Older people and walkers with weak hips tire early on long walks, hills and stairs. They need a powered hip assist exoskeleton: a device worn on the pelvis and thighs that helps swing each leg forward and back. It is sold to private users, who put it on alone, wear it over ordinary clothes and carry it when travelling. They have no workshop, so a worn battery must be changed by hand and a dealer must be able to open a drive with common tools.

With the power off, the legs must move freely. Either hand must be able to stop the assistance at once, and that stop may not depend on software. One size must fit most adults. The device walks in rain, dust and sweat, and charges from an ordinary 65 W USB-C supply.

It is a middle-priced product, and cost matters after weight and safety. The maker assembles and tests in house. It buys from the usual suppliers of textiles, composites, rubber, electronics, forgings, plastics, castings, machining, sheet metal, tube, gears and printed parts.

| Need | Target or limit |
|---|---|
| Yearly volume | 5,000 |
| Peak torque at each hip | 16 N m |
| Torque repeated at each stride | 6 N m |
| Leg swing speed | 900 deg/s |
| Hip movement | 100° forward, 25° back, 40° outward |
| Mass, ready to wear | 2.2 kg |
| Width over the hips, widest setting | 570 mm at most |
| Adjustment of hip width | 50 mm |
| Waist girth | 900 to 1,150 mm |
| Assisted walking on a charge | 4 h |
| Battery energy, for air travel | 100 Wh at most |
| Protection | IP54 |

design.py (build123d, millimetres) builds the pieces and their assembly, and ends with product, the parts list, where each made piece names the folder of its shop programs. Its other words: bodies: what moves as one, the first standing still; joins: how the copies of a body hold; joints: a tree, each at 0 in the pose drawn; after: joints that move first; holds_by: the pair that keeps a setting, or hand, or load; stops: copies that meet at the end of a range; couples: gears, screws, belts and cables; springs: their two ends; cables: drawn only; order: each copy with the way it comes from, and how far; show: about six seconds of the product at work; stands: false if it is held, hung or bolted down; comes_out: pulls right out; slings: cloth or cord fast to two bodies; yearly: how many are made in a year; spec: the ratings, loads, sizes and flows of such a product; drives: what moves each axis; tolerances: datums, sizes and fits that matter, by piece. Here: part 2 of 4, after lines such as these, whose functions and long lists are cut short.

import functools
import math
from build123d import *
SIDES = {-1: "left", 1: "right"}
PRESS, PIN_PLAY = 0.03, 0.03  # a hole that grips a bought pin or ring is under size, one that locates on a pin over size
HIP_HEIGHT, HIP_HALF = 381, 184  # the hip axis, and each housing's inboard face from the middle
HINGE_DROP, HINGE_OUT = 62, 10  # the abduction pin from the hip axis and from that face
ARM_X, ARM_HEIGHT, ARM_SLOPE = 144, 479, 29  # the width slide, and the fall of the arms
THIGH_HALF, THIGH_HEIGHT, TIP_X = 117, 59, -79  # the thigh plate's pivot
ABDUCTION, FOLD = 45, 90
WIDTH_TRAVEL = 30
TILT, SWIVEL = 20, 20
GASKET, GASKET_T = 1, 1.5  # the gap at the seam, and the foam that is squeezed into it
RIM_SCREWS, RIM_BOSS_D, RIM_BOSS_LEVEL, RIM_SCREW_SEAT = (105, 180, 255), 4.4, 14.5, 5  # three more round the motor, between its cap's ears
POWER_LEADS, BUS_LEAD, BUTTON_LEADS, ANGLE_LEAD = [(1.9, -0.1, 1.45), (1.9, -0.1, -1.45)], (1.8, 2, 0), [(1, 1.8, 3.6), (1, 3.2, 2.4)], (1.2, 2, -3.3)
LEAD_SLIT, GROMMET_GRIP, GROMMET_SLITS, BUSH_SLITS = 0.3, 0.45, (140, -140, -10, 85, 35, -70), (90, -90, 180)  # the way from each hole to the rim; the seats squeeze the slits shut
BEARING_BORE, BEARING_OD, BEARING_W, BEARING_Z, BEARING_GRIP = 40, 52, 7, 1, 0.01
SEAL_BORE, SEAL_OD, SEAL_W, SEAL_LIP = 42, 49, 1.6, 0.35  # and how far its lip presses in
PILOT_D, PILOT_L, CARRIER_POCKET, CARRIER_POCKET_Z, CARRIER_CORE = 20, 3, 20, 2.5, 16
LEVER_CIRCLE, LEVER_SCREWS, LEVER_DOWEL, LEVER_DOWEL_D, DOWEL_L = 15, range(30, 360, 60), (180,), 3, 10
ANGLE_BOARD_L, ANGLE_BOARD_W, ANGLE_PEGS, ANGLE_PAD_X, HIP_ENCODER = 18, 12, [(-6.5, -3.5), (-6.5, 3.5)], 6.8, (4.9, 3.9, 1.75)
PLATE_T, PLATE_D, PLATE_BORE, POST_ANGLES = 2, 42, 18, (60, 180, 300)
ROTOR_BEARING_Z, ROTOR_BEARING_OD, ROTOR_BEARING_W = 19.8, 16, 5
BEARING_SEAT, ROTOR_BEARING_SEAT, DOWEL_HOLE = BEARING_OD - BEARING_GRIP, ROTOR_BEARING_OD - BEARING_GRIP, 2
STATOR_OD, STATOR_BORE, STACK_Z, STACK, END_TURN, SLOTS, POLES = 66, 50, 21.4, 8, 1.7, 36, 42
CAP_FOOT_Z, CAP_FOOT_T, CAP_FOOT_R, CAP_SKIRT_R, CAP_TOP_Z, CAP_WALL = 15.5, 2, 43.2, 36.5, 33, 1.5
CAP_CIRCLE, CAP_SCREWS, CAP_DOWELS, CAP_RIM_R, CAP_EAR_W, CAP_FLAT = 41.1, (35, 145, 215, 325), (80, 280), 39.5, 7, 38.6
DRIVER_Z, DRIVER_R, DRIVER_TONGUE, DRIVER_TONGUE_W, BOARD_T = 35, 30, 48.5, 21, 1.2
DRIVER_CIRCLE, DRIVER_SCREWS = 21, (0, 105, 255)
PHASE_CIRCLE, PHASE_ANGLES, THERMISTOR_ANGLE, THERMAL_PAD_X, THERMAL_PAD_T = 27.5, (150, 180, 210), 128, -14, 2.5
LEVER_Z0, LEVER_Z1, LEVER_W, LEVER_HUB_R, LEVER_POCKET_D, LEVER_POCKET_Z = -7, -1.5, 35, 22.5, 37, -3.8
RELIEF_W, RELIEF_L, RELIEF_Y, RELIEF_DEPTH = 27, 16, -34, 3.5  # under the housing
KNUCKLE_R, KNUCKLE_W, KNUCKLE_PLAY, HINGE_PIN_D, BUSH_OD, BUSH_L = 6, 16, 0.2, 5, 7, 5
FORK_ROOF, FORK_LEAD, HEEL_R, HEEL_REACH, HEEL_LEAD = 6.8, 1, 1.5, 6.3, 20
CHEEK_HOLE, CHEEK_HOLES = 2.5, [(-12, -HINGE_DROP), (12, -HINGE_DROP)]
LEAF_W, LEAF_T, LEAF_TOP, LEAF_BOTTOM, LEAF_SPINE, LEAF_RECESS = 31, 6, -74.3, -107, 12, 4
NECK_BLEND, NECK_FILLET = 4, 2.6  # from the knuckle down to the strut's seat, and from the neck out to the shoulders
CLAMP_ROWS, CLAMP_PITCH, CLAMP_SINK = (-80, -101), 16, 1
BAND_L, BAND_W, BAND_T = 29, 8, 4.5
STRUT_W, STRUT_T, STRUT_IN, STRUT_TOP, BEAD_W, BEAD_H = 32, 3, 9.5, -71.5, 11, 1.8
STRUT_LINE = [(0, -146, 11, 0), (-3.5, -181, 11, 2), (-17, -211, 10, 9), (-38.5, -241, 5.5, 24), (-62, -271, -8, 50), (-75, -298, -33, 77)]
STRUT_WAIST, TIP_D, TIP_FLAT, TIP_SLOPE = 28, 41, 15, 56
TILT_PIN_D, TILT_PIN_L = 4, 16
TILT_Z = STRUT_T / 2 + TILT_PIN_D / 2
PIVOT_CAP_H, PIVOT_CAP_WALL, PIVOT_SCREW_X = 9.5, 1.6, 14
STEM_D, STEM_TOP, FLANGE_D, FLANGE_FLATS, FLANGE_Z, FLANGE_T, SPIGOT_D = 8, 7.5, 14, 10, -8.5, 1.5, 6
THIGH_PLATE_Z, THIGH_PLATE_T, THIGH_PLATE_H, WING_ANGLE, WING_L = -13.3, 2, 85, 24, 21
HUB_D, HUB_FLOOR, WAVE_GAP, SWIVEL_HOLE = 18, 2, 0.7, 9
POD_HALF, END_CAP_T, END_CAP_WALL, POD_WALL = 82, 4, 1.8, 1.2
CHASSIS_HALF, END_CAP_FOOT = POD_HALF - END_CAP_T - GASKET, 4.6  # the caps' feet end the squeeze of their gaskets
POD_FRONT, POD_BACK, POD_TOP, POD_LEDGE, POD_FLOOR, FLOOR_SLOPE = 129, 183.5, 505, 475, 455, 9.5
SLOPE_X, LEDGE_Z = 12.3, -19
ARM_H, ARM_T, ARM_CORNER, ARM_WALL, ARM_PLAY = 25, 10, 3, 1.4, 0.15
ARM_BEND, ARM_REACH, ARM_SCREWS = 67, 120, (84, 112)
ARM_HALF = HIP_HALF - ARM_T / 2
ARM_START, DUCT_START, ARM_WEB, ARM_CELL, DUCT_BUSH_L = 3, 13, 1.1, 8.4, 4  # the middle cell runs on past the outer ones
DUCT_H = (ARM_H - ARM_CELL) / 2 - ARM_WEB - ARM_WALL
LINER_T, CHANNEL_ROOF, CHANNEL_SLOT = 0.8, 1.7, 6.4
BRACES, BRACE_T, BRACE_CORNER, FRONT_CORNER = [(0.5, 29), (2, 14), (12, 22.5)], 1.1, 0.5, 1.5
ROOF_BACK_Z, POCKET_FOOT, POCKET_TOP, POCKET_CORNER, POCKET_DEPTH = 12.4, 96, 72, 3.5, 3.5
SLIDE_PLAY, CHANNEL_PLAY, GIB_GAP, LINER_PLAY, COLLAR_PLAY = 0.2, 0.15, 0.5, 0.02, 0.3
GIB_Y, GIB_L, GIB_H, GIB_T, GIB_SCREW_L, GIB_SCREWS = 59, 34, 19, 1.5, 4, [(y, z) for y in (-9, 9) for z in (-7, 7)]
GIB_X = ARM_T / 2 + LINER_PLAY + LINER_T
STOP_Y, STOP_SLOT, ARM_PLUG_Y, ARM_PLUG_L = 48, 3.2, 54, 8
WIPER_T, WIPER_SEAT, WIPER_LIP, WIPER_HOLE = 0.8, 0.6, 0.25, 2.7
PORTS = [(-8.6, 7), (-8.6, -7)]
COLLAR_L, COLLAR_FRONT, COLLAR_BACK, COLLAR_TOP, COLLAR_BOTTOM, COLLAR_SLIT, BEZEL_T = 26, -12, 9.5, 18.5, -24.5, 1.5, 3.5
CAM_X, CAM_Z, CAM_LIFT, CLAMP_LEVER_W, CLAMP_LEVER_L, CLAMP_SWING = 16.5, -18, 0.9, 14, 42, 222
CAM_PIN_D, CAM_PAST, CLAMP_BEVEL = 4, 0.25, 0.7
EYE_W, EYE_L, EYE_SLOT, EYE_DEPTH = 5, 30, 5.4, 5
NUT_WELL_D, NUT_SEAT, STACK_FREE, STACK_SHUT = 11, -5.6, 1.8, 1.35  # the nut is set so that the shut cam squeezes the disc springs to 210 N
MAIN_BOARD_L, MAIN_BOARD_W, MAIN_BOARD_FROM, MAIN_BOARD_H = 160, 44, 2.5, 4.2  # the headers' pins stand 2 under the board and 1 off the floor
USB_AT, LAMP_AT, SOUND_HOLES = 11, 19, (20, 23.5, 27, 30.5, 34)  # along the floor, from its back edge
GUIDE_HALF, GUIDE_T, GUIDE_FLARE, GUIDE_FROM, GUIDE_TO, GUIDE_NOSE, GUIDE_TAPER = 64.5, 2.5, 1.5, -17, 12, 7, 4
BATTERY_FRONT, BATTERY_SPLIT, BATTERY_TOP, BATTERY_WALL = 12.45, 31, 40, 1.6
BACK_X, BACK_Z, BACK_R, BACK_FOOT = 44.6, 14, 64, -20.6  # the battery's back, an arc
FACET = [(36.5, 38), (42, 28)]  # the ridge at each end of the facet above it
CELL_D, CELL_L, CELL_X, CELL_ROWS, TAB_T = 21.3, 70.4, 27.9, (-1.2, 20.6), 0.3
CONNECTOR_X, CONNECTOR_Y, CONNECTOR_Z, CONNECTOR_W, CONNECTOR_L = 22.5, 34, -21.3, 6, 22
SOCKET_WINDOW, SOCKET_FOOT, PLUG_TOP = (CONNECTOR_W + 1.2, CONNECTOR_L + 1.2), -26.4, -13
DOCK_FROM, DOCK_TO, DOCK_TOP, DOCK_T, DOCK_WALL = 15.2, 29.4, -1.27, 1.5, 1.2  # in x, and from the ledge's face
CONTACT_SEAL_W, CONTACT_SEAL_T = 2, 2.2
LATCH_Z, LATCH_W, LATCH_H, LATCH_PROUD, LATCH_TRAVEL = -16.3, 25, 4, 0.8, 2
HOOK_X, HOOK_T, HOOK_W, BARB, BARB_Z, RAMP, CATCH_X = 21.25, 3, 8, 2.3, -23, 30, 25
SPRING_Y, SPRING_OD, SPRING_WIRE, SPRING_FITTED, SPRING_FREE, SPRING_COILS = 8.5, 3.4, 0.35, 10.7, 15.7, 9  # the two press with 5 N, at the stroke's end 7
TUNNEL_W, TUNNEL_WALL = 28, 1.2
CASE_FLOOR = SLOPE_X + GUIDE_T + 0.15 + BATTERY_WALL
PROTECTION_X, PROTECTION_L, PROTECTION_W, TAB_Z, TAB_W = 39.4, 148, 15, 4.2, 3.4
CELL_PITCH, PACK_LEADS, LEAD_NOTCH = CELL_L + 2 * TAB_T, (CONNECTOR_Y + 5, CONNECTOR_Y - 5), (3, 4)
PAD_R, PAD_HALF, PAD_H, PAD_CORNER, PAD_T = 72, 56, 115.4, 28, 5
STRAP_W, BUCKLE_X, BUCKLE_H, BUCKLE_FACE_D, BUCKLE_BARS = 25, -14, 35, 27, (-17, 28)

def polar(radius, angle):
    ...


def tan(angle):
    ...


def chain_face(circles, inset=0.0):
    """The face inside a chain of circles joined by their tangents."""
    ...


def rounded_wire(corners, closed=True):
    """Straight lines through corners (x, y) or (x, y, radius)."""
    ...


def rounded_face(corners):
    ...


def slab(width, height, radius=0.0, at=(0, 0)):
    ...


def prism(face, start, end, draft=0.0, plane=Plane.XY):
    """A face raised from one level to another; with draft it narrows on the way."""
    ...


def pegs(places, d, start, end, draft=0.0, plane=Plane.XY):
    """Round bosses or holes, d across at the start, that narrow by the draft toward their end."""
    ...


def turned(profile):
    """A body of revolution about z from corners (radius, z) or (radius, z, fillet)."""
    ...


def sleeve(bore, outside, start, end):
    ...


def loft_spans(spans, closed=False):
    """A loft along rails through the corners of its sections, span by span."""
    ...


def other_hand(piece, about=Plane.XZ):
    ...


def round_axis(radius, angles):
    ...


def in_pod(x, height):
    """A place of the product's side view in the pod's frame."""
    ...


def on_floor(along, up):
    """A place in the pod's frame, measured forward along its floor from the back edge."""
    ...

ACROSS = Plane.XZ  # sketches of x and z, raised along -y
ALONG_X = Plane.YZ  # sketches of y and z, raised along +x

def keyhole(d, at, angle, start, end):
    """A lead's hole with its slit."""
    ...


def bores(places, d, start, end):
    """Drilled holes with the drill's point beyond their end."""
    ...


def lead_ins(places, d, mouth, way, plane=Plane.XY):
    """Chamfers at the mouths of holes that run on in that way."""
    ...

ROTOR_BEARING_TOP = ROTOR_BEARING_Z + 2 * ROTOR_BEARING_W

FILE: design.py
@functools.cache
def motor_cap_casting():
    """The cap as it leaves the die, with stock on its foot, the stator's seat and the bearings' bore."""
    stock, roof, foot = 0.4, CAP_TOP_Z - CAP_WALL, CAP_FOOT_Z + CAP_FOOT_T
    skirt, hub, seat, shoulder = CAP_SKIRT_R, STATOR_BORE / 2, ROTOR_BEARING_OD / 2, STACK_Z + STACK - stock
    posts = round_axis(DRIVER_CIRCLE, DRIVER_SCREWS)
    section = [
        (seat - 0.7, CAP_TOP_Z), (skirt + CAP_WALL - 0.1, CAP_TOP_Z, 2), (skirt + CAP_WALL + 0.4, foot, 0.8), (CAP_FOOT_R + 1, foot), (CAP_FOOT_R + 1, CAP_FOOT_Z - stock), (skirt + 0.5, CAP_FOOT_Z - stock), (skirt, roof, 0.8),
        (hub + 1, roof), (hub + 0.85, shoulder), (hub + stock + 0.2, shoulder), (hub + stock - 0.1, STACK_Z), (hub - 1.3, STACK_Z), (hub - 1.8, roof, 0.8),
        (seat + 2.2, roof, 0.8), (seat + 1.6, ROTOR_BEARING_Z), (seat - 0.25, ROTOR_BEARING_Z), (seat - 0.6, ROTOR_BEARING_TOP),
    ]
    ears = [prism(Rot(0, 0, angle) * slab(10, CAP_EAR_W, 2.4, (CAP_FOOT_R - 5, 0)), CAP_FOOT_Z - stock, foot + 1, 2) for angle in CAP_SCREWS + CAP_DOWELS]
    with BuildPart() as outline:
        add(pegs([(0, 0)], 2 * CAP_RIM_R, CAP_FOOT_Z - stock, CAP_TOP_Z, 2) + ears)
        add([prism(Rot(0, 0, angle) * slab(4, 18, at=(CAP_FLAT + 2, 0)), CAP_FOOT_Z - stock, foot + 1, -1.5) for angle in RIM_SCREWS], mode=Mode.SUBTRACT)  # the cover's bosses pass these flats
    with BuildPart() as cap:
        add(turned(section))
        add(outline.part, mode=Mode.INTERSECT)
        add(pegs(posts, 5.2, CAP_TOP_Z, DRIVER_Z, 3) + pegs(posts, 5.6, roof, roof - 2, 3))
        add([prism(Rot(0, 0, angle) * slab(15, 1.8, at=(16.5, 0)), roof, roof - 4, 3) for angle in POST_ANGLES])
        add(pegs(round_axis(PHASE_CIRCLE, (*PHASE_ANGLES, THERMISTOR_ANGLE)), 2.7, roof - 0.5, CAP_TOP_Z, -3), mode=Mode.SUBTRACT)
    return cap.part


def make_motor_cap():
    seat = ROTOR_BEARING_SEAT / 2
    with BuildPart() as cap:
        add(motor_cap_casting())
        add(pegs([(0, 0)], 2 * CAP_FOOT_R + 2, CAP_FOOT_Z, CAP_FOOT_Z - 1), mode=Mode.SUBTRACT)
        add(sleeve(STATOR_BORE - 0.04, STATOR_BORE + 4, STACK_Z - 1, STACK_Z + STACK), mode=Mode.SUBTRACT)
        add(turned([(0, ROTOR_BEARING_Z), (seat + 0.3, ROTOR_BEARING_Z), (seat, ROTOR_BEARING_Z + 0.3), (seat, ROTOR_BEARING_TOP), (0, ROTOR_BEARING_TOP)]), mode=Mode.SUBTRACT)
        add(pegs(round_axis(CAP_CIRCLE, CAP_SCREWS), 2.4, CAP_FOOT_Z, CAP_FOOT_Z + 3) + pegs(round_axis(CAP_CIRCLE, CAP_DOWELS), 2 + PIN_PLAY, CAP_FOOT_Z, CAP_FOOT_Z + 3), mode=Mode.SUBTRACT)
        add(pegs(round_axis(DRIVER_CIRCLE, DRIVER_SCREWS), 2, STACK_Z, DRIVER_Z), mode=Mode.SUBTRACT)
    return cap.part


def driver_outline():
    with BuildSketch() as outline:
        Circle(DRIVER_R)
        add(slab(DRIVER_TONGUE, DRIVER_TONGUE_W, 2, (DRIVER_TONGUE / 2, 0)))
        fillet(outline.vertices().filter_by_position(Axis.X, DRIVER_R - 3, DRIVER_R - 0.5), 3)
    return outline.sketch.face()


def make_driver_board():
    with BuildPart() as board:
        add(prism(driver_outline(), 0, BOARD_T))
        add(pegs(round_axis(DRIVER_CIRCLE, DRIVER_SCREWS), 2.2, 0, BOARD_T), mode=Mode.SUBTRACT)
    return board.part


def make_angle_board():
    with BuildPart() as board:
        add(prism(slab(ANGLE_BOARD_L, ANGLE_BOARD_W, 1), 0, BOARD_T))
        add(pegs(ANGLE_PEGS, 2.1, 0, BOARD_T), mode=Mode.SUBTRACT)
    return board.part


# Lever, hinge and strut
def knuckle_point(angle):
    y, z = polar(KNUCKLE_R, angle)
    return y - HINGE_DROP, z + HINGE_OUT


def lever_section():
    """The lever's extruded section, in y and z."""
    hub, top, rise, fall = LEVER_HUB_R + 0.5, BEARING_Z + 0.5, 33, 241
    (ay, az), (by, bz) = knuckle_point(rise), knuckle_point(fall)
    corners = [(by, bz), (by + (bz - LEVER_Z0) * tan(fall - 180), LEVER_Z0, 20), (hub, LEVER_Z0), (hub, top), (-hub, top), (-hub, LEVER_Z1), (ay + (az - LEVER_Z1) * tan(rise), LEVER_Z1, 5), (ay, az)]
    return Face(Wire([*rounded_wire(corners, False).edges(), Edge.make_three_point_arc((ay, az), knuckle_point(135), (by, bz))]))


def lever_outline():
    foot = -HINGE_DROP - KNUCKLE_R - 1
    with BuildSketch() as outline:
        Circle(LEVER_HUB_R)
        Rectangle(LEVER_W, -foot, align=(Align.CENTER, Align.MAX))
        fillet(outline.vertices().filter_by_position(Axis.Y, -20, -5), 12)
    return outline.sketch


def fork_gap():
    """Its mouth is flared, to lead the leaf in."""
    half, mouth = KNUCKLE_W / 2 + KNUCKLE_PLAY, -HINGE_DROP - KNUCKLE_R
    side = [(half, FORK_ROOF - HINGE_DROP), (half, mouth + FORK_LEAD), (half + 2 * FORK_LEAD, mouth - FORK_LEAD)]
    return rounded_face(both_ways(side))


def lever_relief():
    return slab(RELIEF_W, RELIEF_L, 5.5, (0, RELIEF_Y))


def make_output_lever():
    with BuildPart() as lever:
        add(prism(lever_section(), -30, 30, plane=ALONG_X))
        add(prism(lever_outline().face(), -10, 20), mode=Mode.INTERSECT)
        add(prism(fork_gap(), -10, 20), mode=Mode.SUBTRACT)
        add(turned([(SEAL_BORE / 2, LEVER_Z1), (30, LEVER_Z1), (30, 3), (0, 3), (0, BEARING_Z), (SEAL_BORE / 2 - 0.4, BEARING_Z), (SEAL_BORE / 2, BEARING_Z - 0.4)]), mode=Mode.SUBTRACT)
        add(pegs([(0, 0)], LEVER_POCKET_D, LEVER_Z0, LEVER_POCKET_Z) + pegs([(0, 0)], PILOT_D, LEVER_Z0, 3), mode=Mode.SUBTRACT)
        add(prism(lever_relief(), LEVER_Z1, LEVER_Z1 - RELIEF_DEPTH), mode=Mode.SUBTRACT)
        add(pegs(round_axis(LEVER_CIRCLE, LEVER_SCREWS), 3.4, LEVER_Z0, 3), mode=Mode.SUBTRACT)
        add(pegs(round_axis(LEVER_CIRCLE, LEVER_DOWEL), LEVER_DOWEL_D + PIN_PLAY, LEVER_Z0, 3) + lead_ins([(0, 0)], PILOT_D, BEARING_Z, -1), mode=Mode.SUBTRACT)
        add(pegs([(-HINGE_DROP, HINGE_OUT)], HINGE_PIN_D - PRESS, -20, 20, plane=ALONG_X), mode=Mode.SUBTRACT)
        add(lead_ins([(-HINGE_DROP, HINGE_OUT)], HINGE_PIN_D - PRESS, LEVER_W / 2, -1, ALONG_X) + pegs(CHEEK_HOLES, CHEEK_HOLE, 0, HINGE_OUT - 1), mode=Mode.SUBTRACT)
    return lever.part


def leaf_section():
    """The leaf's extruded section, in y and z: plate, neck, knuckle, and two heels that end its swing on the fork's roof."""
    knuckle, (y, z), inner = (-HINGE_DROP, HINGE_OUT, KNUCKLE_R), polar(HEEL_REACH, HEEL_LEAD + ABDUCTION), STRUT_IN - LEAF_T
    with BuildSketch() as section:
        add(chain_face([knuckle, (STRUT_TOP, STRUT_IN + NECK_BLEND, -NECK_BLEND), (LEAF_TOP, STRUT_IN - LEAF_T / 2, LEAF_T / 2), (-HINGE_DROP - 7, HINGE_OUT - FORK_ROOF + HEEL_R, HEEL_R)]))
        add(chain_face([knuckle, (y - HINGE_DROP, z + HINGE_OUT, HEEL_R)]))
        add(rounded_face([(LEAF_TOP, STRUT_IN), (LEAF_BOTTOM, STRUT_IN), (LEAF_BOTTOM, inner + CLAMP_SINK), (CLAMP_ROWS[1] + 7, inner + CLAMP_SINK), (CLAMP_ROWS[0] - 7, inner), (LEAF_TOP, inner)]))
    return section.sketch.face()


def leaf_outline():
    half, neck = LEAF_W / 2, KNUCKLE_W / 2
    side = [(half, LEAF_BOTTOM - 0.01, 3.5), (half, LEAF_TOP, 3.5), (neck, LEAF_TOP, NECK_FILLET), (neck, -HINGE_DROP + 9)]
    return rounded_face(side + [(-x, *rest) for x, *rest in side[::-1]])


def clamp_screws():
    return [(way * CLAMP_PITCH / 2, row) for row in CLAMP_ROWS for way in (-1, 1)]


def leaf_recesses():
    return [slab(20, 10, 2, (way * (LEAF_SPINE / 2 + 10), sum(CLAMP_ROWS) / 2)) for way in (-1, 1)]


def make_hinge_leaf():
    inner = STRUT_IN - LEAF_T
    with BuildPart() as leaf:
        add(prism(leaf_section(), -20, 20, plane=ALONG_X))
        add(prism(leaf_outline(), -5, 20), mode=Mode.INTERSECT)
        add([prism(recess, inner, inner + LEAF_RECESS) for recess in leaf_recesses()], mode=Mode.SUBTRACT)
        add([Pos(x, y, inner) * turned([(0, 0), (3.9 + CLAMP_SINK, 0), (2.25, 1.65 + CLAMP_SINK), (2.25, LEAF_T), (0, LEAF_T)]) for x, y in clamp_screws()], mode=Mode.SUBTRACT)
        add(pegs([(-HINGE_DROP, HINGE_OUT)], BUSH_OD, -20, 20, plane=ALONG_X), mode=Mode.SUBTRACT)
        add([lead_ins([(-HINGE_DROP, HINGE_OUT)], BUSH_OD, way * KNUCKLE_W / 2, -way, ALONG_X)[0] for way in (-1, 1)], mode=Mode.SUBTRACT)
    return leaf.part


def band_casting():
    with BuildPart() as band:
        add(prism(slab(BAND_L, BAND_W, 1), 0, BAND_T, 2))
        add(prism(rounded_face([(-BAND_L / 2, 0), (BAND_L / 2, 0), (BAND_L / 2, BAND_T - 1.2), (BEAD_W / 2 - 1, BAND_T, 4), (1 - BEAD_W / 2, BAND_T, 4), (-BAND_L / 2, BAND_T - 1.2)]), -5, 5, plane=ACROSS), mode=Mode.INTERSECT)
        add(prism(rounded_face([(-BEAD_W / 2, 0), (BEAD_W / 2, 0), (2, BEAD_H + 0.3, 1), (-2, BEAD_H + 0.3, 1)]), -5, 5, plane=ACROSS), mode=Mode.SUBTRACT)
    return band.part


def make_strut_band():
    with BuildPart() as band:
        add(band_casting())
        add(pegs([(-CLAMP_PITCH / 2, 0), (CLAMP_PITCH / 2, 0)], 4, 0, BAND_T), mode=Mode.SUBTRACT)
    return band.part


def tip_plane():
    """The left strut's tip in the hip's frame: x across, y up, z forward."""
    return Plane((TIP_X, THIGH_HEIGHT - HIP_HEIGHT, THIGH_HALF - HIP_HALF), x_dir=(0, 0, 1), z_dir=(-1, 0, 0))


@functools.cache
def strut_stations(past=0.0):
    """Spans of stations down the left strut: each a frame, a width and the bead's height."""
    down, away = Vector(0, -1, 0), Vector(0, *polar(-1, TIP_SLOPE))
    top, tip = Vector(0, STRUT_TOP, STRUT_IN + STRUT_T / 2), tip_plane().origin
    points = [Vector(*row[:3]) for row in STRUT_LINE] + [tip - away * TIP_FLAT]
    twists = [row[3] for row in STRUT_LINE] + [90]
    line = Edge.make_spline(points, tangents=[down, away])
    twist = Edge.make_spline([Vector(t, 0, 0) + Vector(0, p.Y, 0) * 10 for t, p in zip(twists, points)], tangents=[down, down])
    turns = [twist.position_at(k / 200) for k in range(201)]

    def station(point, way, angle, share):
        lean = Vector(-math.sin(math.radians(angle)), 0, math.cos(math.radians(angle)))
        frame = Plane(point, x_dir=lean.cross(way), z_dir=lean - way * lean.dot(way))
        ease = lambda start, end: (1 - math.cos(math.pi * min(max((share - start) / (end - start), 0), 1))) / 2
        return frame.location, STRUT_W + (STRUT_WAIST - STRUT_W) * ease(0.1, 0.55) + (TIP_D - STRUT_WAIST) * ease(0.65, 1), BEAD_H * (1 - ease(0.55, 0.85))

    def twist_at(y):
        a, b = next(((a, b) for a, b in zip(turns, turns[1:]) if b.Y <= 10 * y), turns[-2:])
        return a.X + (b.X - a.X) * (10 * y - a.Y) / (b.Y - a.Y)

    bent = [station(line @ (k / 24), line % (k / 24), twist_at((line @ (k / 24)).Y), k / 24) for k in range(25)]
    return [[station(top - down * past, down, 0, 0), bent[0]], bent, [bent[-1], station(tip + away * (TIP_D / 2 + 1 + past), away, 90, 1)]]


def strut_face(width, bead, level):
    """Points across the strut, at a level from the middle of its sheet. The bead's crest and feet share one radius, which keeps each as gentle as it can be."""
    step, at, points = math.atan(2 * bead / BEAD_W), Vector(-BEAD_W / 2, 0, 0), []
    leans, chord = [step * k for k in (0, 1, 2, 1, 0, -1, -2, -1, 0)], BEAD_W / 4 / (math.cos(step / 2) + math.cos(3 * step / 2))
    for lean, following in zip(leans, [*leans[1:], 0]):
        points.append(at + Vector(-math.sin(lean), 0, math.cos(lean)) * level)
        at += Vector(math.cos((lean + following) / 2), 0, math.sin((lean + following) / 2)) * chord
    return [Vector(-width / 2, 0, level), *points, Vector(width / 2, 0, level)]


def strut_section(frame, width, bead):
    """The edges are trimmed from the side and from the front, which leaves them crowned in the twist."""
    plane, half = Plane(frame), STRUT_T / 2
    leans = [way.dot(plane.x_dir) / max(way.dot(plane.z_dir), 1e-6) for way in (Vector(0, 0, 1), Vector(-1, 0, 0))]
    a, b = (max(abs(lean), 0.05) for lean in leans)
    crown, level = max(STRUT_T * a * b / (a + b) - 0.1, 0), min(max(half * (a - b) / (a + b), 0.3 - half), half - 0.3)
    edge = Vector(width / 2 + crown, 0, level * math.copysign(1, leans[1]))
    return [*strut_face(width, bead, half), edge, *strut_face(width, bead, -half)[::-1], -edge]


def strut_loft(section, past=0.0):
    return loft_spans([[[(frame * Pos(p)).position for p in section(frame, width, bead)] for frame, width, bead in span] for span in strut_stations(past)])


def tilt_window():
    """The window in the strut's tip; its upper and lower edge stop the tilt."""
    half = STEM_D / 2 / math.cos(math.radians(TILT)) + (TILT_Z + STRUT_T / 2) * tan(TILT)
    return [(-4.3, -half, 1.5), (4.3, -half, 1.5), (4.3, half, 1.5), (-4.3, half, 1.5)]


def pivot_screws():
    return [(-PIVOT_SCREW_X, 0), (PIVOT_SCREW_X, 0)]


@functools.cache
def make_left_thigh_strut():
    tip = tip_plane()
    with BuildSketch() as end:
        Rectangle(60, 30, align=(Align.CENTER, Align.MAX), rotation=-TIP_SLOPE)
        Circle(TIP_D / 2 + 0.05, mode=Mode.SUBTRACT)
    with BuildSketch() as shoulders:
        add(slab(STRUT_W + 4, 8, at=(0, STRUT_TOP)))
        add(slab(STRUT_W + 0.1, 20, 3.5, (0, STRUT_TOP - 9.95)), mode=Mode.SUBTRACT)
    with BuildPart() as strut:
        add(strut_loft(strut_section))
        add([prism(end.sketch.face(), -5, 5, plane=tip), prism(shoulders.sketch.face(), 0, 20)], mode=Mode.SUBTRACT)
        add(pegs(clamp_screws(), 4.5, 0, 20), mode=Mode.SUBTRACT)
        add([prism(rounded_face(tilt_window()), -5, 5, plane=tip), *pegs(pivot_screws(), 2.6, -5, 5, plane=tip)], mode=Mode.SUBTRACT)
    return strut.part


def make_right_thigh_strut():
    return other_hand(make_left_thigh_strut())


# Plate pivot
def make_pivot_cap():
    foot, top = STRUT_T / 2, STRUT_T / 2 + PIVOT_CAP_H
    roof, r = top - PIVOT_CAP_WALL, TIP_D / 2
    with BuildPart() as cap:
        add(turned([(0, top), (r - 0.3, top, 4), (r, foot), (r - PIVOT_CAP_WALL, foot), (r - PIVOT_CAP_WALL - 0.3, roof, 2.2), (0, roof)]))
        for way in (-1, 1):  # cradles that hold the tilt pin against the strut
            add(prism(slab(1.5, 24, at=(way * (STEM_D / 2 + 1.15), 0)), roof, foot, 0.7))
            add(prism(slab(1.4, 8, at=(way * (TILT_PIN_L / 2 + 0.9), 0)), roof, foot, 0.7))
            add(prism(slab(1.4, 14, at=(way * PIVOT_SCREW_X, 0)), roof, foot + 0.3, 0.7))
        add(prism(rounded_face([(-2.15, foot), (2.15, foot), (2.02, foot + TILT_PIN_D + 0.05, 2), (-2.02, foot + TILT_PIN_D + 0.05, 2)]), -7, 7, plane=ALONG_X), mode=Mode.SUBTRACT)
        add(pegs(pivot_screws(), 4.8, roof, foot, 0.7))
        add(pegs(pivot_screws(), 1.9, foot, roof, 0.5), mode=Mode.SUBTRACT)
    return cap.part


def spigot_end():
    return FLANGE_Z - HUB_FLOOR - WAVE_GAP


def swivel_profile():
    r, end = SPIGOT_D / 2 - 0.05, spigot_end()
    return [(0, end), (r - 0.3, end), (r, end + 0.3), (r, FLANGE_Z), (FLANGE_D / 2, FLANGE_Z), (FLANGE_D / 2, FLANGE_Z + FLANGE_T), (STEM_D / 2, FLANGE_Z + FLANGE_T), (STEM_D / 2, STEM_TOP - 1), (STEM_D / 2 - 1, STEM_TOP), (0, STEM_TOP)]


def make_swivel_block():
    with BuildPart() as block:
        add(turned(swivel_profile()))
        Box(FLANGE_FLATS, 20, 30, mode=Mode.INTERSECT)
        add(pegs([(0, TILT_Z)], TILT_PIN_D + 0.03, -10, 10, plane=ALONG_X), mode=Mode.SUBTRACT)
        add(bores([(0, 0)], 3, spigot_end(), spigot_end() + SWIVEL_HOLE), mode=Mode.SUBTRACT)
    return block.part


def on_wing(along, out=0.0):
    """A place (x, z) on the thigh plate's right wing, from the middle of its wall."""
    radius = PAD_R + THIGH_PLATE_T / 2
    centre = Vector(0, THIGH_PLATE_Z - THIGH_PLATE_T - PAD_R)
    return tuple(centre + Vector(*polar(radius + out, 90 - WING_ANGLE)) + Vector(*polar(along, -WING_ANGLE)))[:2]


def thigh_plate_sheet(inner, outer, reach=WING_L):
    """The plate's curved wall between two levels from its middle."""
    flip, rows = lambda p: (-p[0], p[1]), []
    for level in (inner, outer):
        root, end = on_wing(0, level), on_wing(reach, level)
        rows.append([Edge.make_line(flip(end), flip(root)), Edge.make_three_point_arc(flip(root), (0, THIGH_PLATE_Z - THIGH_PLATE_T / 2 + level), root), Edge.make_line(root, end)])
    ends = [Edge.make_line(way(on_wing(reach, inner)), way(on_wing(reach, outer))) for way in (flip, tuple)]
    face = Face(Wire(rows[0] + rows[1] + ends))
    return prism(face if face.normal_at().Z > 0 else -face, -70, 70, plane=ACROSS)

def make_thigh_plate():
    half, wall = on_wing(WING_L)[0], THIGH_PLATE_T / 2
    stop = FLANGE_D / 2 * math.cos(math.acos(FLANGE_FLATS / FLANGE_D) - math.radians(SWIVEL))
    with BuildPart() as hub:
        add(pegs([(0, 0)], HUB_D, FLANGE_Z + FLANGE_T, THIGH_PLATE_Z - 2, -3))
        add(prism(slab(2 * stop, HUB_D + 2), FLANGE_Z, FLANGE_Z + FLANGE_T, -1), mode=Mode.SUBTRACT)  # between the swivel's stops
    with BuildPart() as ribs:
        add([prism(slab(1.8, THIGH_PLATE_H - 29, at=(x, -12)), THIGH_PLATE_Z - 5, THIGH_PLATE_Z + 2, 1) for x in (-13, 13)])
        add(thigh_plate_sheet(0, wall + 2.5), mode=Mode.INTERSECT)
    with BuildPart() as plate:
        add(thigh_plate_sheet(-wall, wall, WING_L + 3))
        add(prism(slab(2 * half, THIGH_PLATE_H, 12), -40, 0, 1), mode=Mode.INTERSECT)
        add([hub.part, ribs.part])
        add(pegs([(0, 0)], HUB_D - 4.2, THIGH_PLATE_Z - 4, FLANGE_Z - HUB_FLOOR, 3) + pegs([(0, 0)], SPIGOT_D + 0.15, -20, 0), mode=Mode.SUBTRACT)
        add([prism(slab(3, STRAP_W + 1.5, 1, (way * on_wing(WING_L - 6)[0], 0)), -35, -10, -1) for way in (-1, 1)], mode=Mode.SUBTRACT)
    return plate.part


# Frame arm and pod
def ledge(x, lift=0.0):
    """The height of the ledge that the battery stands on."""
    back = in_pod(POD_BACK, POD_LEDGE)
    return LEDGE_Z + (back[1] - LEDGE_Z) * (x - SLOPE_X) / (back[0] - SLOPE_X) + lift


def pod_corners():
    top = (POD_TOP - ARM_HEIGHT - SLOPE_X * math.sin(math.radians(ARM_SLOPE))) / math.cos(math.radians(ARM_SLOPE))
    floor = (POD_BACK - POD_FRONT) / math.cos(math.radians(FLOOR_SLOPE))
    return [(*in_pod(POD_FRONT, POD_TOP), 3), (*on_floor(floor, 0), 9), (*on_floor(0, 0), 3), (*in_pod(POD_BACK, POD_LEDGE), 2.5), (SLOPE_X, LEDGE_Z, 0.5), (SLOPE_X, top, 3)]


def pod_face(inset=0.0):
    face = rounded_face(pod_corners())
    return Face(face.outer_wire().offset_2d(-inset)) if inset else face


def arm_section(grow=0.0):
    return slab(ARM_T + 2 * grow, ARM_H + 2 * grow, ARM_CORNER + grow)


def on_ledge(start, end, low, high):
    """A strip that follows the ledge, in x and z."""
    return rounded_face([(x, ledge(x, lift)) for x, lift in ((start, low), (end, low), (end, high), (start, high))])


def floor_strip(start, end, low, high):
    return rounded_face([on_floor(along, up) for along, up in ((start, low), (end, low), (end, high), (start, high))])


def channel_slot():
    """The harness leaves the channel here for the main board."""
    return slab(CHANNEL_SLOT, 8, at=(0, -ARM_H / 2))


def liner_face(grow=0.0):
    return slab(ARM_T + 2 * (LINER_PLAY + grow), ARM_H + 2 * (SLIDE_PLAY + grow), ARM_CORNER + grow)


def channel_face(grow=0.0):
    """The liner bears on its front wall, and has room at the back."""
    return slab(2 * (GIB_X + grow) + GIB_GAP, ARM_H + 2 * (SLIDE_PLAY + LINER_T + CHANNEL_PLAY + grow), ARM_CORNER + LINER_T + grow, (GIB_GAP / 2, 0))


def gib_screws():
    """In y and z, the left ones first."""
    return [(side * GIB_Y + y, z) for side in SIDES for y, z in GIB_SCREWS]


@functools.cache
def chassis_section():
    """The extrusion: a channel for the arms' liner and gibs, braced to the walls, with screw ports and slots for the main board and the battery's dock."""
    roof, lip, end = channel_face().bounding_box().max.Y + CHANNEL_ROOF, 1.1, MAIN_BOARD_FROM + MAIN_BOARD_W
    low, high, dock = MAIN_BOARD_H - 0.05, MAIN_BOARD_H + BOARD_T + 0.15, DOCK_TOP - DOCK_T - 0.05
    with BuildSketch() as web:
        with BuildLine():
            Polyline(BRACES)
        trace(line_width=BRACE_T)
        add(channel_face(POD_WALL))
        add(rounded_face([(-SLOPE_X, PORTS[0][1]), (SLOPE_X, PORTS[0][1]), (SLOPE_X, ROOF_BACK_Z), (BRACES[1][0], roof), (-SLOPE_X, roof)]))
        add([slab(14, POD_WALL, at=(-13.5, PORTS[1][1])), slab(5, 3.6, at=(-12, PORTS[0][1] + 0.6))])
        add(slab(SLOPE_X - GIB_X, GIB_H + 0.4 + 2 * POD_WALL, at=((SLOPE_X + GIB_X) / 2, 0)))  # the gibs' screws pass the arms' torque into it
        add([slab(4.8, 4.8, 1.5, port) for port in PORTS])
        add([on_ledge(DOCK_FROM - 0.1 - lip, DOCK_FROM + 1.1, dock - lip, -0.6), on_ledge(DOCK_TO - 0.9, DOCK_TO + 3, dock - lip, -0.6)])
        add([floor_strip(-1, MAIN_BOARD_FROM + 1.4, low - lip, high + lip), floor_strip(end - 1.4, end + 0.2 + lip, low - lip, high + lip), floor_strip(end + 0.2, end + 0.2 + lip, 0.5, low)])
        add(pod_face(0.5), mode=Mode.INTERSECT)
    with BuildSketch() as section:
        add(pod_face())
        add(pod_face(POD_WALL), mode=Mode.SUBTRACT)
        add(web.sketch)
        add([channel_face(), channel_slot(), slab(2 * (GIB_T + GIB_GAP), GIB_H + 0.4, 0.4, (GIB_X, 0))], mode=Mode.SUBTRACT)
        add([floor_strip(MAIN_BOARD_FROM - 0.2, end + 0.2, low, high), on_ledge(DOCK_FROM - 0.1, DOCK_TO + 0.1, dock, DOCK_TOP + 0.04)], mode=Mode.SUBTRACT)
        for void in section.sketch.face().inner_wires().sort_by(SortBy.LENGTH)[:-1]:
            radius = BRACE_CORNER if void.center().Y > ARM_H / 2 else FRONT_CORNER
            add(Face(void))
            add(Face(void.offset_2d(-radius).offset_2d(radius)), mode=Mode.SUBTRACT)
    return section.sketch.face()


def back_pocket():
    """In y and z; narrower at the top, where the gibs' load spreads into the roof."""
    low, high = -GIB_H / 2 - 0.2, ROOF_BACK_Z - POD_WALL
    return rounded_face([(y / 2, z, POCKET_CORNER) for y, z in ((-POCKET_FOOT, low), (POCKET_FOOT, low), (POCKET_TOP, high), (-POCKET_TOP, high))])


def ledge_windows():
    """Where the battery's connector with its seal, and its latch, pass the ledge: x, y, width, length."""
    return [(CONNECTOR_X, CONNECTOR_Y, *(size + 2 * CONTACT_SEAL_W + 0.2 for size in SOCKET_WINDOW)), (CATCH_X - 3, 0, 6, HOOK_W + 4)]


def make_pod_chassis():
    half = CHASSIS_HALF
    with BuildPart() as chassis:
        add(prism(chassis_section(), -half, half, plane=ACROSS))
        add([prism(slab(w, length, 1.6, (x, y)), ledge(x + w / 2, DOCK_TOP - 0.3), LEDGE_Z + 2) for x, y, w, length in ledge_windows()], mode=Mode.SUBTRACT)
        add(prism(back_pocket(), SLOPE_X - POCKET_DEPTH, SLOPE_X, plane=ALONG_X), mode=Mode.SUBTRACT)
        add(pegs([(-STOP_Y, 0), (STOP_Y, 0), *gib_screws()], 3, 0, SLOPE_X, plane=ALONG_X), mode=Mode.SUBTRACT)
        for way in (-1, 1):
            add([ACROSS * hole for hole in bores(PORTS, 2.5, way * half, way * (half - 9))], mode=Mode.SUBTRACT)
    return chassis.part


def liner_section():
    with BuildSketch() as section:
        add(liner_face(LINER_T))
        add([liner_face(), channel_slot()], mode=Mode.SUBTRACT)
    return section.sketch.face()


def make_channel_liner():
    """The arms slide on it. Open below, it takes the width that the gibs set."""
    with BuildPart() as liner:
        add(prism(liner_section(), -CHASSIS_HALF, CHASSIS_HALF, plane=ACROSS))
        add(pegs([(-STOP_Y, 0), (STOP_Y, 0)], 3.4, 0, ARM_T, plane=ALONG_X), mode=Mode.SUBTRACT)
    return liner.part


def gib_holes():
    return [(way * (GIB_Y - STOP_Y), 0) for way in (-1, 1)]


def make_gib():
    """Behind the liner, where the arm always lies."""
    with BuildPart() as gib:
        add(prism(slab(GIB_L, GIB_H, 1.5), 0, GIB_T))
        add(pegs(gib_holes(), 3.4, 0, GIB_T), mode=Mode.SUBTRACT)
    return gib.part


def latch_well(wall=0.0):
    """The room that the battery's hook moves in, or with a wall the cup round it."""
    front, back, floor = HOOK_X - LATCH_TRAVEL - 0.4 - wall, HOOK_X + HOOK_T + BARB + 0.4 + wall, BARB_Z - 4.6 - wall
    side = rounded_face([(front - 0.1, LEDGE_Z), (front, floor), (back - 1.9 - wall / 2, floor), (back, BARB_Z - 1 - wall / 4), (back + 0.1, LEDGE_Z)])
    with BuildPart() as well:
        add(prism(side, -20, 20, plane=ACROSS))
        add(prism(slab(20, HOOK_W + 4 + 2 * wall, at=(HOOK_X, 0)), LEDGE_Z, floor, 1), mode=Mode.INTERSECT)
    return well.part


def socket_seat():
    return prism(slab(*SOCKET_WINDOW, 1.6, (CONNECTOR_X, CONNECTOR_Y)), SOCKET_FOOT, LEDGE_Z, -0.5)


def make_battery_dock():
    """Slid in under the ledge and sealed to it, it shuts both windows: a blind well for the hook, and a cradle that takes the push on the socket.."""
    start, end = -HOOK_W / 2 - 5, CONNECTOR_Y + SOCKET_WINDOW[1] / 2 + 4.5
    with BuildPart() as dock:
        add(prism(on_ledge(DOCK_FROM, DOCK_TO, DOCK_TOP - DOCK_T, DOCK_TOP), -start, -end, plane=ACROSS))
        add([latch_well(DOCK_WALL), prism(slab(SOCKET_WINDOW[0] + 2 * DOCK_WALL, 10, at=(CONNECTOR_X, CONNECTOR_Y)), SOCKET_FOOT - DOCK_WALL, LEDGE_Z, -1)])
        add([latch_well(), socket_seat(), prism(on_ledge(0, 40, DOCK_TOP, 10), -60, 60, plane=ACROSS)], mode=Mode.SUBTRACT)
    return dock.part


def contact_seal_edges():
    return slab(*(size + 2 * CONTACT_SEAL_W for size in SOCKET_WINDOW), 1.8), slab(*SOCKET_WINDOW, 1.6)


def make_contact_seal():
    """It lies on the dock round the blades, and the battery squeezes it by 0.6.."""
    outer, inner = contact_seal_edges()
    with BuildPart() as seal:
        add(prism(outer, 0, CONTACT_SEAL_T))
        add(prism(inner, 0, CONTACT_SEAL_T), mode=Mode.SUBTRACT)
    return seal.part


def end_gasket_window():
    with BuildSketch() as window:
        add(pod_face(2.05))
        add(disc(END_CAP_FOOT + 0.2, PORTS[0]))
    return window.sketch.face()


def make_end_gasket():
    with BuildPart() as gasket:
        add(prism(pod_face(0.05), 0, GASKET_T))
        add(prism(end_gasket_window(), 0, GASKET_T), mode=Mode.SUBTRACT)
    return gasket.part


def wiper_outline(grow=0.0):
    return slab(18.6 + 2 * grow, ARM_H + 5 + 2 * grow, 4 + grow, (-2.1, 0))


def make_arm_wiper():
    with BuildPart() as wiper:
        add(prism(wiper_outline(), 0, WIPER_T))
        add([prism(arm_section(-WIPER_LIP), 0, WIPER_T), *pegs(PORTS, WIPER_HOLE, 0, WIPER_T)], mode=Mode.SUBTRACT)
    return wiper.part


def end_cap(openings):
    """A tray on the chassis's left end, its rim on z = 0."""
    with BuildPart() as cap:
        add(prism(pod_face(), 0, END_CAP_T, 2))
        fillet(cap.faces().sort_by(Axis.Z)[-1].edges(), 1.8)
        add(prism(pod_face(POD_WALL + 0.1), 0, END_CAP_T - END_CAP_WALL, 2), mode=Mode.SUBTRACT)
        add(pegs(PORTS, 5.6, END_CAP_T - 1, 0, 2) + pegs(PORTS, END_CAP_FOOT, 0, -GASKET, 1))
        add(pegs(PORTS, 2.8, -GASKET, END_CAP_T, 0.5), mode=Mode.SUBTRACT)
        add(prism(wiper_outline(0.4), END_CAP_T, END_CAP_T - WIPER_SEAT, 3), mode=Mode.SUBTRACT)
        add([prism(face, END_CAP_T, -1, 1) for face in (arm_section(0.45), *openings)], mode=Mode.SUBTRACT)
    return cap.part


def disc(d, at):
    return Pos(*at) * Face(Wire.make_circle(d / 2))


def make_left_end_cap():
    return end_cap([disc(1.4, on_floor(along, 7)) for along in SOUND_HOLES])


def make_right_end_cap():
    up = MAIN_BOARD_H + BOARD_T + 1.65
    usb = Pos(*on_floor(USB_AT, up)) * Rot(0, 0, FLOOR_SLOPE - ARM_SLOPE) * slab(9.4, 3.7, 1.7)  # USB-C socket, 8.94 x 3.26
    return other_hand(end_cap([usb, disc(1.6, on_floor(LAMP_AT, up))]))


def stop_slot():
    return slab(WIDTH_TRAVEL + 3, STOP_SLOT, 1.5, (STOP_Y - WIDTH_TRAVEL / 2, 0))


def arm_profile():
    """Three cells, so that the hip's torque doesn't rack it: the screws cross the middle one, the harness runs in the lower one.."""
    with BuildSketch() as profile:
        add(arm_section())
        add(arm_section(-ARM_WALL), mode=Mode.SUBTRACT)
        add([slab(ARM_T - ARM_WALL, ARM_WEB, at=(0, way * (ARM_CELL + ARM_WEB) / 2)) for way in (-1, 1)])
    return profile.sketch.face()


def arm_notches():
    """The outer cells end early, to let the harness out."""
    return [slab(20, 14, at=(DUCT_START - 10, way * (ARM_CELL / 2 + ARM_WEB + 7))) for way in (-1, 1)]


def make_frame_arm():
    """The right arm; turned over it is the left."""
    bend = ARM_HALF - ARM_BEND
    with BuildPart() as arm:
        with BuildLine() as path:
            Line((0, ARM_START), (0, bend))
            CenterArc((-ARM_BEND, bend), ARM_BEND, 0, 90)
            Line((-ARM_BEND, ARM_HALF), (-ARM_REACH, ARM_HALF))
        with BuildSketch(ACROSS.offset(-ARM_START)):
            add(arm_profile())
        sweep(path=path.line)
        places = [(-along, 0) for along in ARM_SCREWS]
        add(pegs(places, 4.5, -ARM_HALF, -HIP_HALF - 1, plane=ACROSS) + pegs(places, 8, -ARM_HALF, ARM_T - ARM_HALF, plane=ACROSS), mode=Mode.SUBTRACT)
        add([prism(stop_slot(), 0, ARM_T, plane=ALONG_X), *(prism(face, -ARM_T, ARM_T, plane=ALONG_X) for face in arm_notches())], mode=Mode.SUBTRACT)
    return arm.part


def duct_holes(start, end):
    return [keyhole(d + 0.1, (-along, across), angle, start, end) for (d, along, across), angle in zip((*POWER_LEADS, BUS_LEAD), BUSH_SLITS)]


def bush_body():
    return prism(slab(ARM_T - 2 * ARM_WALL + 0.5, DUCT_H + 0.3, 1.5), 0, DUCT_BUSH_L, 2)


def make_cable_bush():
    """Slit to each hole: it is laid round the leads once they are through the arm's duct, and pushed into its end. It keeps them off the sawn edge.."""
    with BuildPart() as bush:
        add(bush_body())
        add(prism(slab(ARM_T - 1.2, DUCT_H + 0.5, 1.5), 0, -1))
        add(duct_holes(-1, DUCT_BUSH_L), mode=Mode.SUBTRACT)
    return bush.part


def collar_cores():
    """Drawn toward the front: the eye bolt's hole with the well for its nut, and a pocket in the jaws to each side.."""
    front, well = COLLAR_FRONT - 1, NUT_WELL_D / 2
    hole = ALONG_X * Pos(0, CAM_Z) * turned([(0, front), (well + 0.1, front), (well, NUT_SEAT), (2.55, NUT_SEAT), (2.4, COLLAR_BACK), (0, COLLAR_BACK)])
    return [hole, *(prism(slab(4.1, 7.3, 1, (way * 8.75, CAM_Z - 0.85)), front, COLLAR_BACK - 2.4, 0.6, ALONG_X) for way in (-1, 1))]


def collar_bore():
    """Clear of the arm where the collar is stiff; its jaws spring, and lie on the arm."""
    high = ARM_H / 2 + COLLAR_PLAY
    return rounded_face(both_ways([(ARM_T / 2, -high, ARM_CORNER), (ARM_T / 2 + COLLAR_PLAY, high, ARM_CORNER + COLLAR_PLAY)]))


def collar_half():
    """From the middle to one end; its pockets lie under the bezel."""
    end = COLLAR_L / 2
    pockets = [slab(3, 7, 1, (-8.6, 0)), slab(8, 2, 0.9, (-1, 15.3)), *(slab(2.4, 3, 1, (-7.6, way * 11.4)) for way in (1, -1)), slab(2.2, 2.8, 1, (6.2, -12.7))]
    with BuildPart() as half:
        add(prism(rounded_face([(COLLAR_BACK, COLLAR_TOP, 8), (COLLAR_FRONT, COLLAR_TOP, 9.5), (COLLAR_FRONT, COLLAR_BOTTOM, 3), (COLLAR_BACK, COLLAR_BOTTOM, 3)]), 0, end, 0.6))
        add([prism(face, 0, end, -0.6) for face in (collar_bore(), slab(COLLAR_SLIT, 20, 0.3, (0, COLLAR_BOTTOM + 5)))], mode=Mode.SUBTRACT)
        add(pegs(PORTS, 2.7, 0, end, -0.6) + [prism(face, end, floor, 1) for face, floor in zip(pockets, (1.5, 3, 2, 4.2, 2))], mode=Mode.SUBTRACT)
    return half.part


def make_clamp_collar():
    half = ACROSS * collar_half()
    with BuildPart() as collar:
        add([half, half.mirror(ACROSS)])
        add(collar_cores(), mode=Mode.SUBTRACT)
    return collar.part


def make_collar_bezel():
    with BuildPart() as bezel:
        add(prism(rounded_face([(8.5, 16.5, 6.5), (COLLAR_FRONT, 16.5, 6.5), (COLLAR_FRONT, -16.5, 6.5), (8.5, -16.5, 6.5)]), 0, BEZEL_T, 3))
        add(prism(arm_section(COLLAR_PLAY), 0, BEZEL_T, -1), mode=Mode.SUBTRACT)
        add([Pos(x, y) * turned([(0, 0), (1.4, 0), (1.45, BEZEL_T - 1.38), (2.83, BEZEL_T), (0, BEZEL_T)]) for x, y in PORTS], mode=Mode.SUBTRACT)
    return bezel.part


def clamp_lever_outline():
    """Cam and blade, from the pivot; the cam has just passed its highest point."""
    cam = CAM_X - COLLAR_BACK - CAM_LIFT
    return [(-CAM_LIFT, -CAM_PAST, cam), (6.6, 16.4, -8), (-3.4, CLAMP_LEVER_L - 1.9, 1.9), (-3.9, 21, 2.3)]


def make_clamp_lever():
    with BuildPart() as lever:
        add(prism(chain_face(clamp_lever_outline()), -CLAMP_LEVER_W / 2, CLAMP_LEVER_W / 2))
        chamfer(lever.faces().filter_by(Axis.Z).edges(), CLAMP_BEVEL)
        add(prism(slab(30, 20, at=(0, EYE_DEPTH - 10)), -EYE_SLOT / 2, EYE_SLOT / 2), mode=Mode.SUBTRACT)
        add(pegs([(0, 0)], CAM_PIN_D - PRESS, -10, 10), mode=Mode.SUBTRACT)
    return lever.part


# Battery, with its guide and latch
def dovetail(play=0.0, taper=0.0):
    """The guide's section, in x and y."""
    foot, top = GUIDE_HALF + play - taper, GUIDE_HALF + GUIDE_FLARE + play - taper
    return rounded_face([(SLOPE_X, -foot), (SLOPE_X + GUIDE_T + play / 2, -top), (SLOPE_X + GUIDE_T + play / 2, top), (SLOPE_X, foot)])


def make_battery_guide():
    """Its top narrows, so that the battery finds it by feel.."""
    with BuildPart() as guide:
        loft([Pos(0, 0, z) * dovetail(0, taper) for z, taper in ((GUIDE_FROM, 0), (GUIDE_TO - GUIDE_NOSE, 0), (GUIDE_TO, GUIDE_TAPER))], ruled=True)
        add([prism(slab(40, 22, 4, (y, (GUIDE_FROM + GUIDE_TO) / 2)), SLOPE_X, SLOPE_X + GUIDE_T, -2, ALONG_X) for y in (-22, 22)], mode=Mode.SUBTRACT)
        add([ALONG_X * Pos(y, 0, SLOPE_X) * turned([(0, 0), (1.7, 0), (1.7, GUIDE_T - 1.7), (3.4, GUIDE_T), (0, GUIDE_T)]) for y in (-STOP_Y, STOP_Y)], mode=Mode.SUBTRACT)
    return guide.part


def case_body(wall=0.0):
    """The battery's inner half as a solid, or with a wall the room inside it."""
    front, rim = BATTERY_FRONT + wall, BATTERY_SPLIT + bool(wall)
    section = rounded_face([(front, ledge(front, 0.3 + wall), 1.5 - wall / 2), (rim, ledge(rim, 0.3 + wall)), (rim, BATTERY_TOP - wall + 0.05 * bool(wall)), (front, BATTERY_TOP - wall - 0.9, 15 - wall)])
    half = POD_HALF - wall
    ends = rounded_face([(front, -half + 0.5, 3.5 - wall), (rim, -half), (rim, half), (front, half - 0.5, 3.5 - wall)])
    with BuildPart() as body:
        add(prism(section, -90, 90, plane=ACROSS))
        add(prism(ends, -40, 50), mode=Mode.INTERSECT)
    return body.part


def guide_way():
    """The dovetail recess that the guide runs in; its end carries the battery."""
    return prism(dovetail(0.3), -40, GUIDE_TO)


def case_windows(start=LEDGE_Z + 1, end=LEDGE_Z - 5):
    """Openings in the case's bottom wall: for the connector, and from the rim into the latch's tunnel for its hook."""
    front = HOOK_X - LATCH_TRAVEL - 0.3
    plug, hook = slab(CONNECTOR_W + 0.1, CONNECTOR_L + 0.1, 1.5, (CONNECTOR_X, CONNECTOR_Y)), slab(BATTERY_SPLIT - front, HOOK_W + 0.6, 0, ((BATTERY_SPLIT + front) / 2, 0))
    return [prism(plug, start + 1, end), prism(hook, start, end)]


def tunnel_outline():
    """The closed tunnel that keeps the latch's two openings apart from the cells, in y and z."""
    return slab(TUNNEL_W + 2 * TUNNEL_WALL + 0.3, 12, 1.5, (0, LATCH_Z + LATCH_H / 2 + 0.2 + TUNNEL_WALL - 6))


def latch_way():
    return prism(slab(TUNNEL_W, LATCH_H + 0.05, 0.3, (0, LATCH_Z)), CASE_FLOOR, BATTERY_SPLIT, -0.5, ALONG_X)


def spring_places():
    return [(-SPRING_Y, LATCH_Z), (SPRING_Y, LATCH_Z)]


def tongues(play=0.0):
    """On the case's end walls."""
    inner = POD_HALF - BATTERY_WALL
    return [prism(slab(0.7 + 8 * play, 40 + 2 * play, at=(way * (inner + 0.35 - 3 * play), 10)), BATTERY_SPLIT, BATTERY_SPLIT + 1 + play, 3, ALONG_X) for way in (-1, 1)]


def make_battery_case():
    with BuildPart() as room:
        add(case_body(BATTERY_WALL))
        add(prism(slab(2 * GUIDE_HALF + 6.6, 60, at=(0, GUIDE_TO + BATTERY_WALL - 30)), CASE_FLOOR, 10, -5, ALONG_X), mode=Mode.SUBTRACT)
    with BuildPart() as fittings:  # saddles for the cells, a shelf behind the connector, and the latch's tunnel with its runners
        add([prism(slab(1.3, 44, at=(y, sum(CELL_ROWS) / 2)), 13.5, CELL_X - 4, 0.7, ALONG_X) for y in (-58, -20, 20, 58)])
        add(pegs([(CELL_X, row) for row in CELL_ROWS], CELL_D + 0.06, -80, 80, plane=ACROSS), mode=Mode.SUBTRACT)
        add(prism(slab(CONNECTOR_L - 4, 1.1, at=(CONNECTOR_Y, PLUG_TOP + 0.53)), CASE_FLOOR, CONNECTOR_X + CONNECTOR_W / 2, 0.5, ALONG_X))
        add(prism(tunnel_outline(), BATTERY_SPLIT, CASE_FLOOR, -0.5, ALONG_X))
        add([prism(slab(width, 6, at=(y, LATCH_Z - 3)), CASE_FLOOR, BATTERY_SPLIT, -0.5, ALONG_X) for y, width in ((-11, 3.4), (0, 2 * SPRING_Y - 1.6), (11, 3.4))], mode=Mode.SUBTRACT)
        add(room.part, mode=Mode.INTERSECT)
    with BuildPart() as case:
        add(case_body())
        add([room.part, guide_way()], mode=Mode.SUBTRACT)
        add([fittings.part, *tongues()])
        add([latch_way(), *case_windows()], mode=Mode.SUBTRACT)
        add(pegs(spring_places(), 2.4, CASE_FLOOR, CASE_FLOOR + 1.5, 5, ALONG_X))
    return case.part


@functools.cache
def battery_back(wall=0.0):
    """The battery's sculpted back as a solid, or with a wall the room inside it."""
    rim, low, high = BATTERY_SPLIT - bool(wall), ledge(BATTERY_SPLIT, 0.3 + wall), BATTERY_TOP - wall

    def section(y, crease, scoop, sink=0.0):
        """The back up to its crease, and the facet, which is scooped out between the end ridges; sink rounds the ends off."""
        arc = [(BACK_X - BACK_R + math.sqrt(BACK_R**2 - (z - BACK_Z) ** 2), z) for z in (crease + (BACK_FOOT - crease) * k / 3 for k in range(4))]
        (x0, z0), (x1, z1) = ((x - scoop * dip, z - scoop * dip * 0.6) for (x, z), dip in zip(FACET, (0.5, 1)))
        facet = [(x0, z0), (x1, z1), (max((x1 + arc[0][0]) / 2 + 0.7 - 0.4 * scoop, 42.6), (z1 + crease) / 2)]
        points = [Vector(BATTERY_SPLIT + (x - BATTERY_SPLIT) * (1 - sink), y, z) for x, z in [(BATTERY_SPLIT, BATTERY_TOP), *facet, *arc, (BATTERY_SPLIT, ledge(BATTERY_SPLIT, 0.3))]]
        inner = [p + (b - a).normalized().cross(Vector(0, -1, 0)) * wall for a, p, b in zip(points, points[1:], points[2:])]
        points = [Vector(rim, y, high), *inner, Vector(rim, y, low)]
        return Wire([Edge.make_spline(points[:5]), Edge.make_spline(points[4:]), Edge.make_line(points[-1], points[0])])

    half, ridge = POD_HALF - wall, POD_HALF - 6.5 - wall / 3
    rows = [(1, 0, 0), (0.85, 7, 0.5), (0.65, 12, 1.2), (0.35, 15, 1.6)]
    middle = [section(share * ridge, *rest) for share, *rest in flipped(rows) + [(0, 16, 1.6)] + rows[::-1]]
    with BuildPart() as back:
        add(Solid.make_loft(middle))
        for way in (-1, 1):
            add(Solid.make_loft([section(way * y, 0, 0, sink) for y, sink in ((ridge, 0), (half - 2.4, 0.14), (half - 0.1, 0.48))], ruled=True))
        add(prism(slab(2 * half - 0.25, 100), BATTERY_SPLIT - 1, 50, 1, ALONG_X), mode=Mode.INTERSECT)
    return back.part


def button_window():
    return prism(slab(LATCH_W + 0.3, LATCH_H, LATCH_H / 2 - 0.15, (0, LATCH_Z)), BATTERY_SPLIT, 42, -0.7, ALONG_X)


def cover_room():
    """The room inside the battery's cover, less the end of the latch's tunnel, which is welded with the rim."""
    with BuildPart() as room:
        add(battery_back(BATTERY_WALL))
        add(prism(tunnel_outline(), BATTERY_SPLIT, 42, -1, ALONG_X), mode=Mode.SUBTRACT)
        add(tongues(0.05))
    return room.part


def make_battery_cover():
    with BuildPart() as cover:
        add(battery_back())
        add([cover_room(), button_window()], mode=Mode.SUBTRACT)
    return cover.part


SPRING_SEAT = CASE_FLOOR + SPRING_FITTED


def spring_slots():
    return [prism(slab(SPRING_OD + 0.3, 2 * LATCH_H, at=at), SPRING_SEAT, CASE_FLOOR, -0.5, ALONG_X) for at in spring_places()]


def make_battery_latch():
    """Its shoulders stop on the cover and its front on the case's floor. Pressed flush with the cover, it still holds."""
    back, tip, run = HOOK_X + HOOK_T, HOOK_X + HOOK_T + BARB, BARB - 0.3
    foot = BARB_Z - 0.5 - run / tan(RAMP)
    side = rounded_face([(HOOK_X, LATCH_Z), (HOOK_X, foot - 0.05), (tip - run, foot), (tip, BARB_Z - 0.5), (tip, BARB_Z - 0.05), (back, BARB_Z), (back, LATCH_Z)])
    body = slab(TUNNEL_W - 0.2, LATCH_H - 0.05, 0.5, (0, LATCH_Z))
    with BuildPart() as hook:
        add(prism(side, -HOOK_W, HOOK_W, plane=ACROSS))
        add(prism(slab(HOOK_W, 60), HOOK_X, tip, 1, ALONG_X), mode=Mode.INTERSECT)
    with BuildPart() as button:
        add(prism(slab(LATCH_W + 0.1, LATCH_H - 0.25, LATCH_H / 2 - 0.25, (0, LATCH_Z)), BATTERY_SPLIT, 42, 0.5, ALONG_X))
        add(pegs([(BACK_X - BACK_R + LATCH_PROUD, BACK_Z)], 2 * BACK_R, -20, 20, plane=ACROSS), mode=Mode.INTERSECT)
    with BuildPart() as latch:
        add([prism(body, HOOK_X, end, 0.5, ALONG_X) for end in (CASE_FLOOR + LATCH_TRAVEL, BATTERY_SPLIT)])
        add(spring_slots(), mode=Mode.SUBTRACT)
        add([hook.part, button.part, *pegs(spring_places(), 2.4, SPRING_SEAT, SPRING_SEAT - 1.5, 5, ALONG_X)])
    return latch.part


def make_latch_spring():
    with BuildPart() as spring:
        add(sleeve(SPRING_OD - 2 * SPRING_WIRE, SPRING_OD, 0, SPRING_FITTED))
    return spring.part


def cell_tab_corners():
    """From the middle of a cell's end to its slot in the protection board."""
    reach, rise = PROTECTION_X - CELL_X, (CELL_ROWS[1] - CELL_ROWS[0]) / 2 - TAB_Z
    low, high, end = rise - TAB_W / 2, rise + TAB_W / 2, reach + BOARD_T + 0.4
    return [(-4, -4, 3), (4, -4, 3), (reach, low - 1.5, 0.5), (reach, low), (end, low, 0.4), (end, high, 0.4), (-4, high, 6)]


def make_cell_tab():
    with BuildPart() as tab:
        add(prism(rounded_face(cell_tab_corners()), 0, TAB_T))
        add(pegs([(0, 0)], 2, 0, TAB_T), mode=Mode.SUBTRACT)
    return tab.part


def tab_slots():
    """The middle slot of each row takes two tabs, back to back."""
    return [(k * (CELL_PITCH - TAB_T / 2), way * TAB_Z) for way in (-1, 1) for k in (-1, 0, 1)]


def protection_outline():
    """Each pack lead passes a notch in the lower edge, to its pad in the valley between the cells."""
    with BuildSketch() as outline:
        add(slab(PROTECTION_L, PROTECTION_W, 1))
        add([slab(LEAD_NOTCH[0], 2 * LEAD_NOTCH[1], 1.2, (-y, -PROTECTION_W / 2)) for y in PACK_LEADS], mode=Mode.SUBTRACT)
    return outline.sketch.face()


def make_protection_board():
    with BuildPart() as board:
        add(prism(protection_outline(), 0, BOARD_T))
        add([prism(slab(1, TAB_W + 1, 0.5, at), 0, BOARD_T) for at in tab_slots()], mode=Mode.SUBTRACT)
    return board.part


def make_main_board():
    with BuildPart() as board:
        add(prism(slab(MAIN_BOARD_W, MAIN_BOARD_L, 1), 0, BOARD_T))
    return board.part


# Belt, cuffs and pads: flat blanks, laid round a course
def layer_course(course, depth):
    """The course of a layer whose middle lies so deep under the outer face."""
    return [(length * (1 - depth / radius), radius - depth) if radius else (length, 0) for length, radius in course]
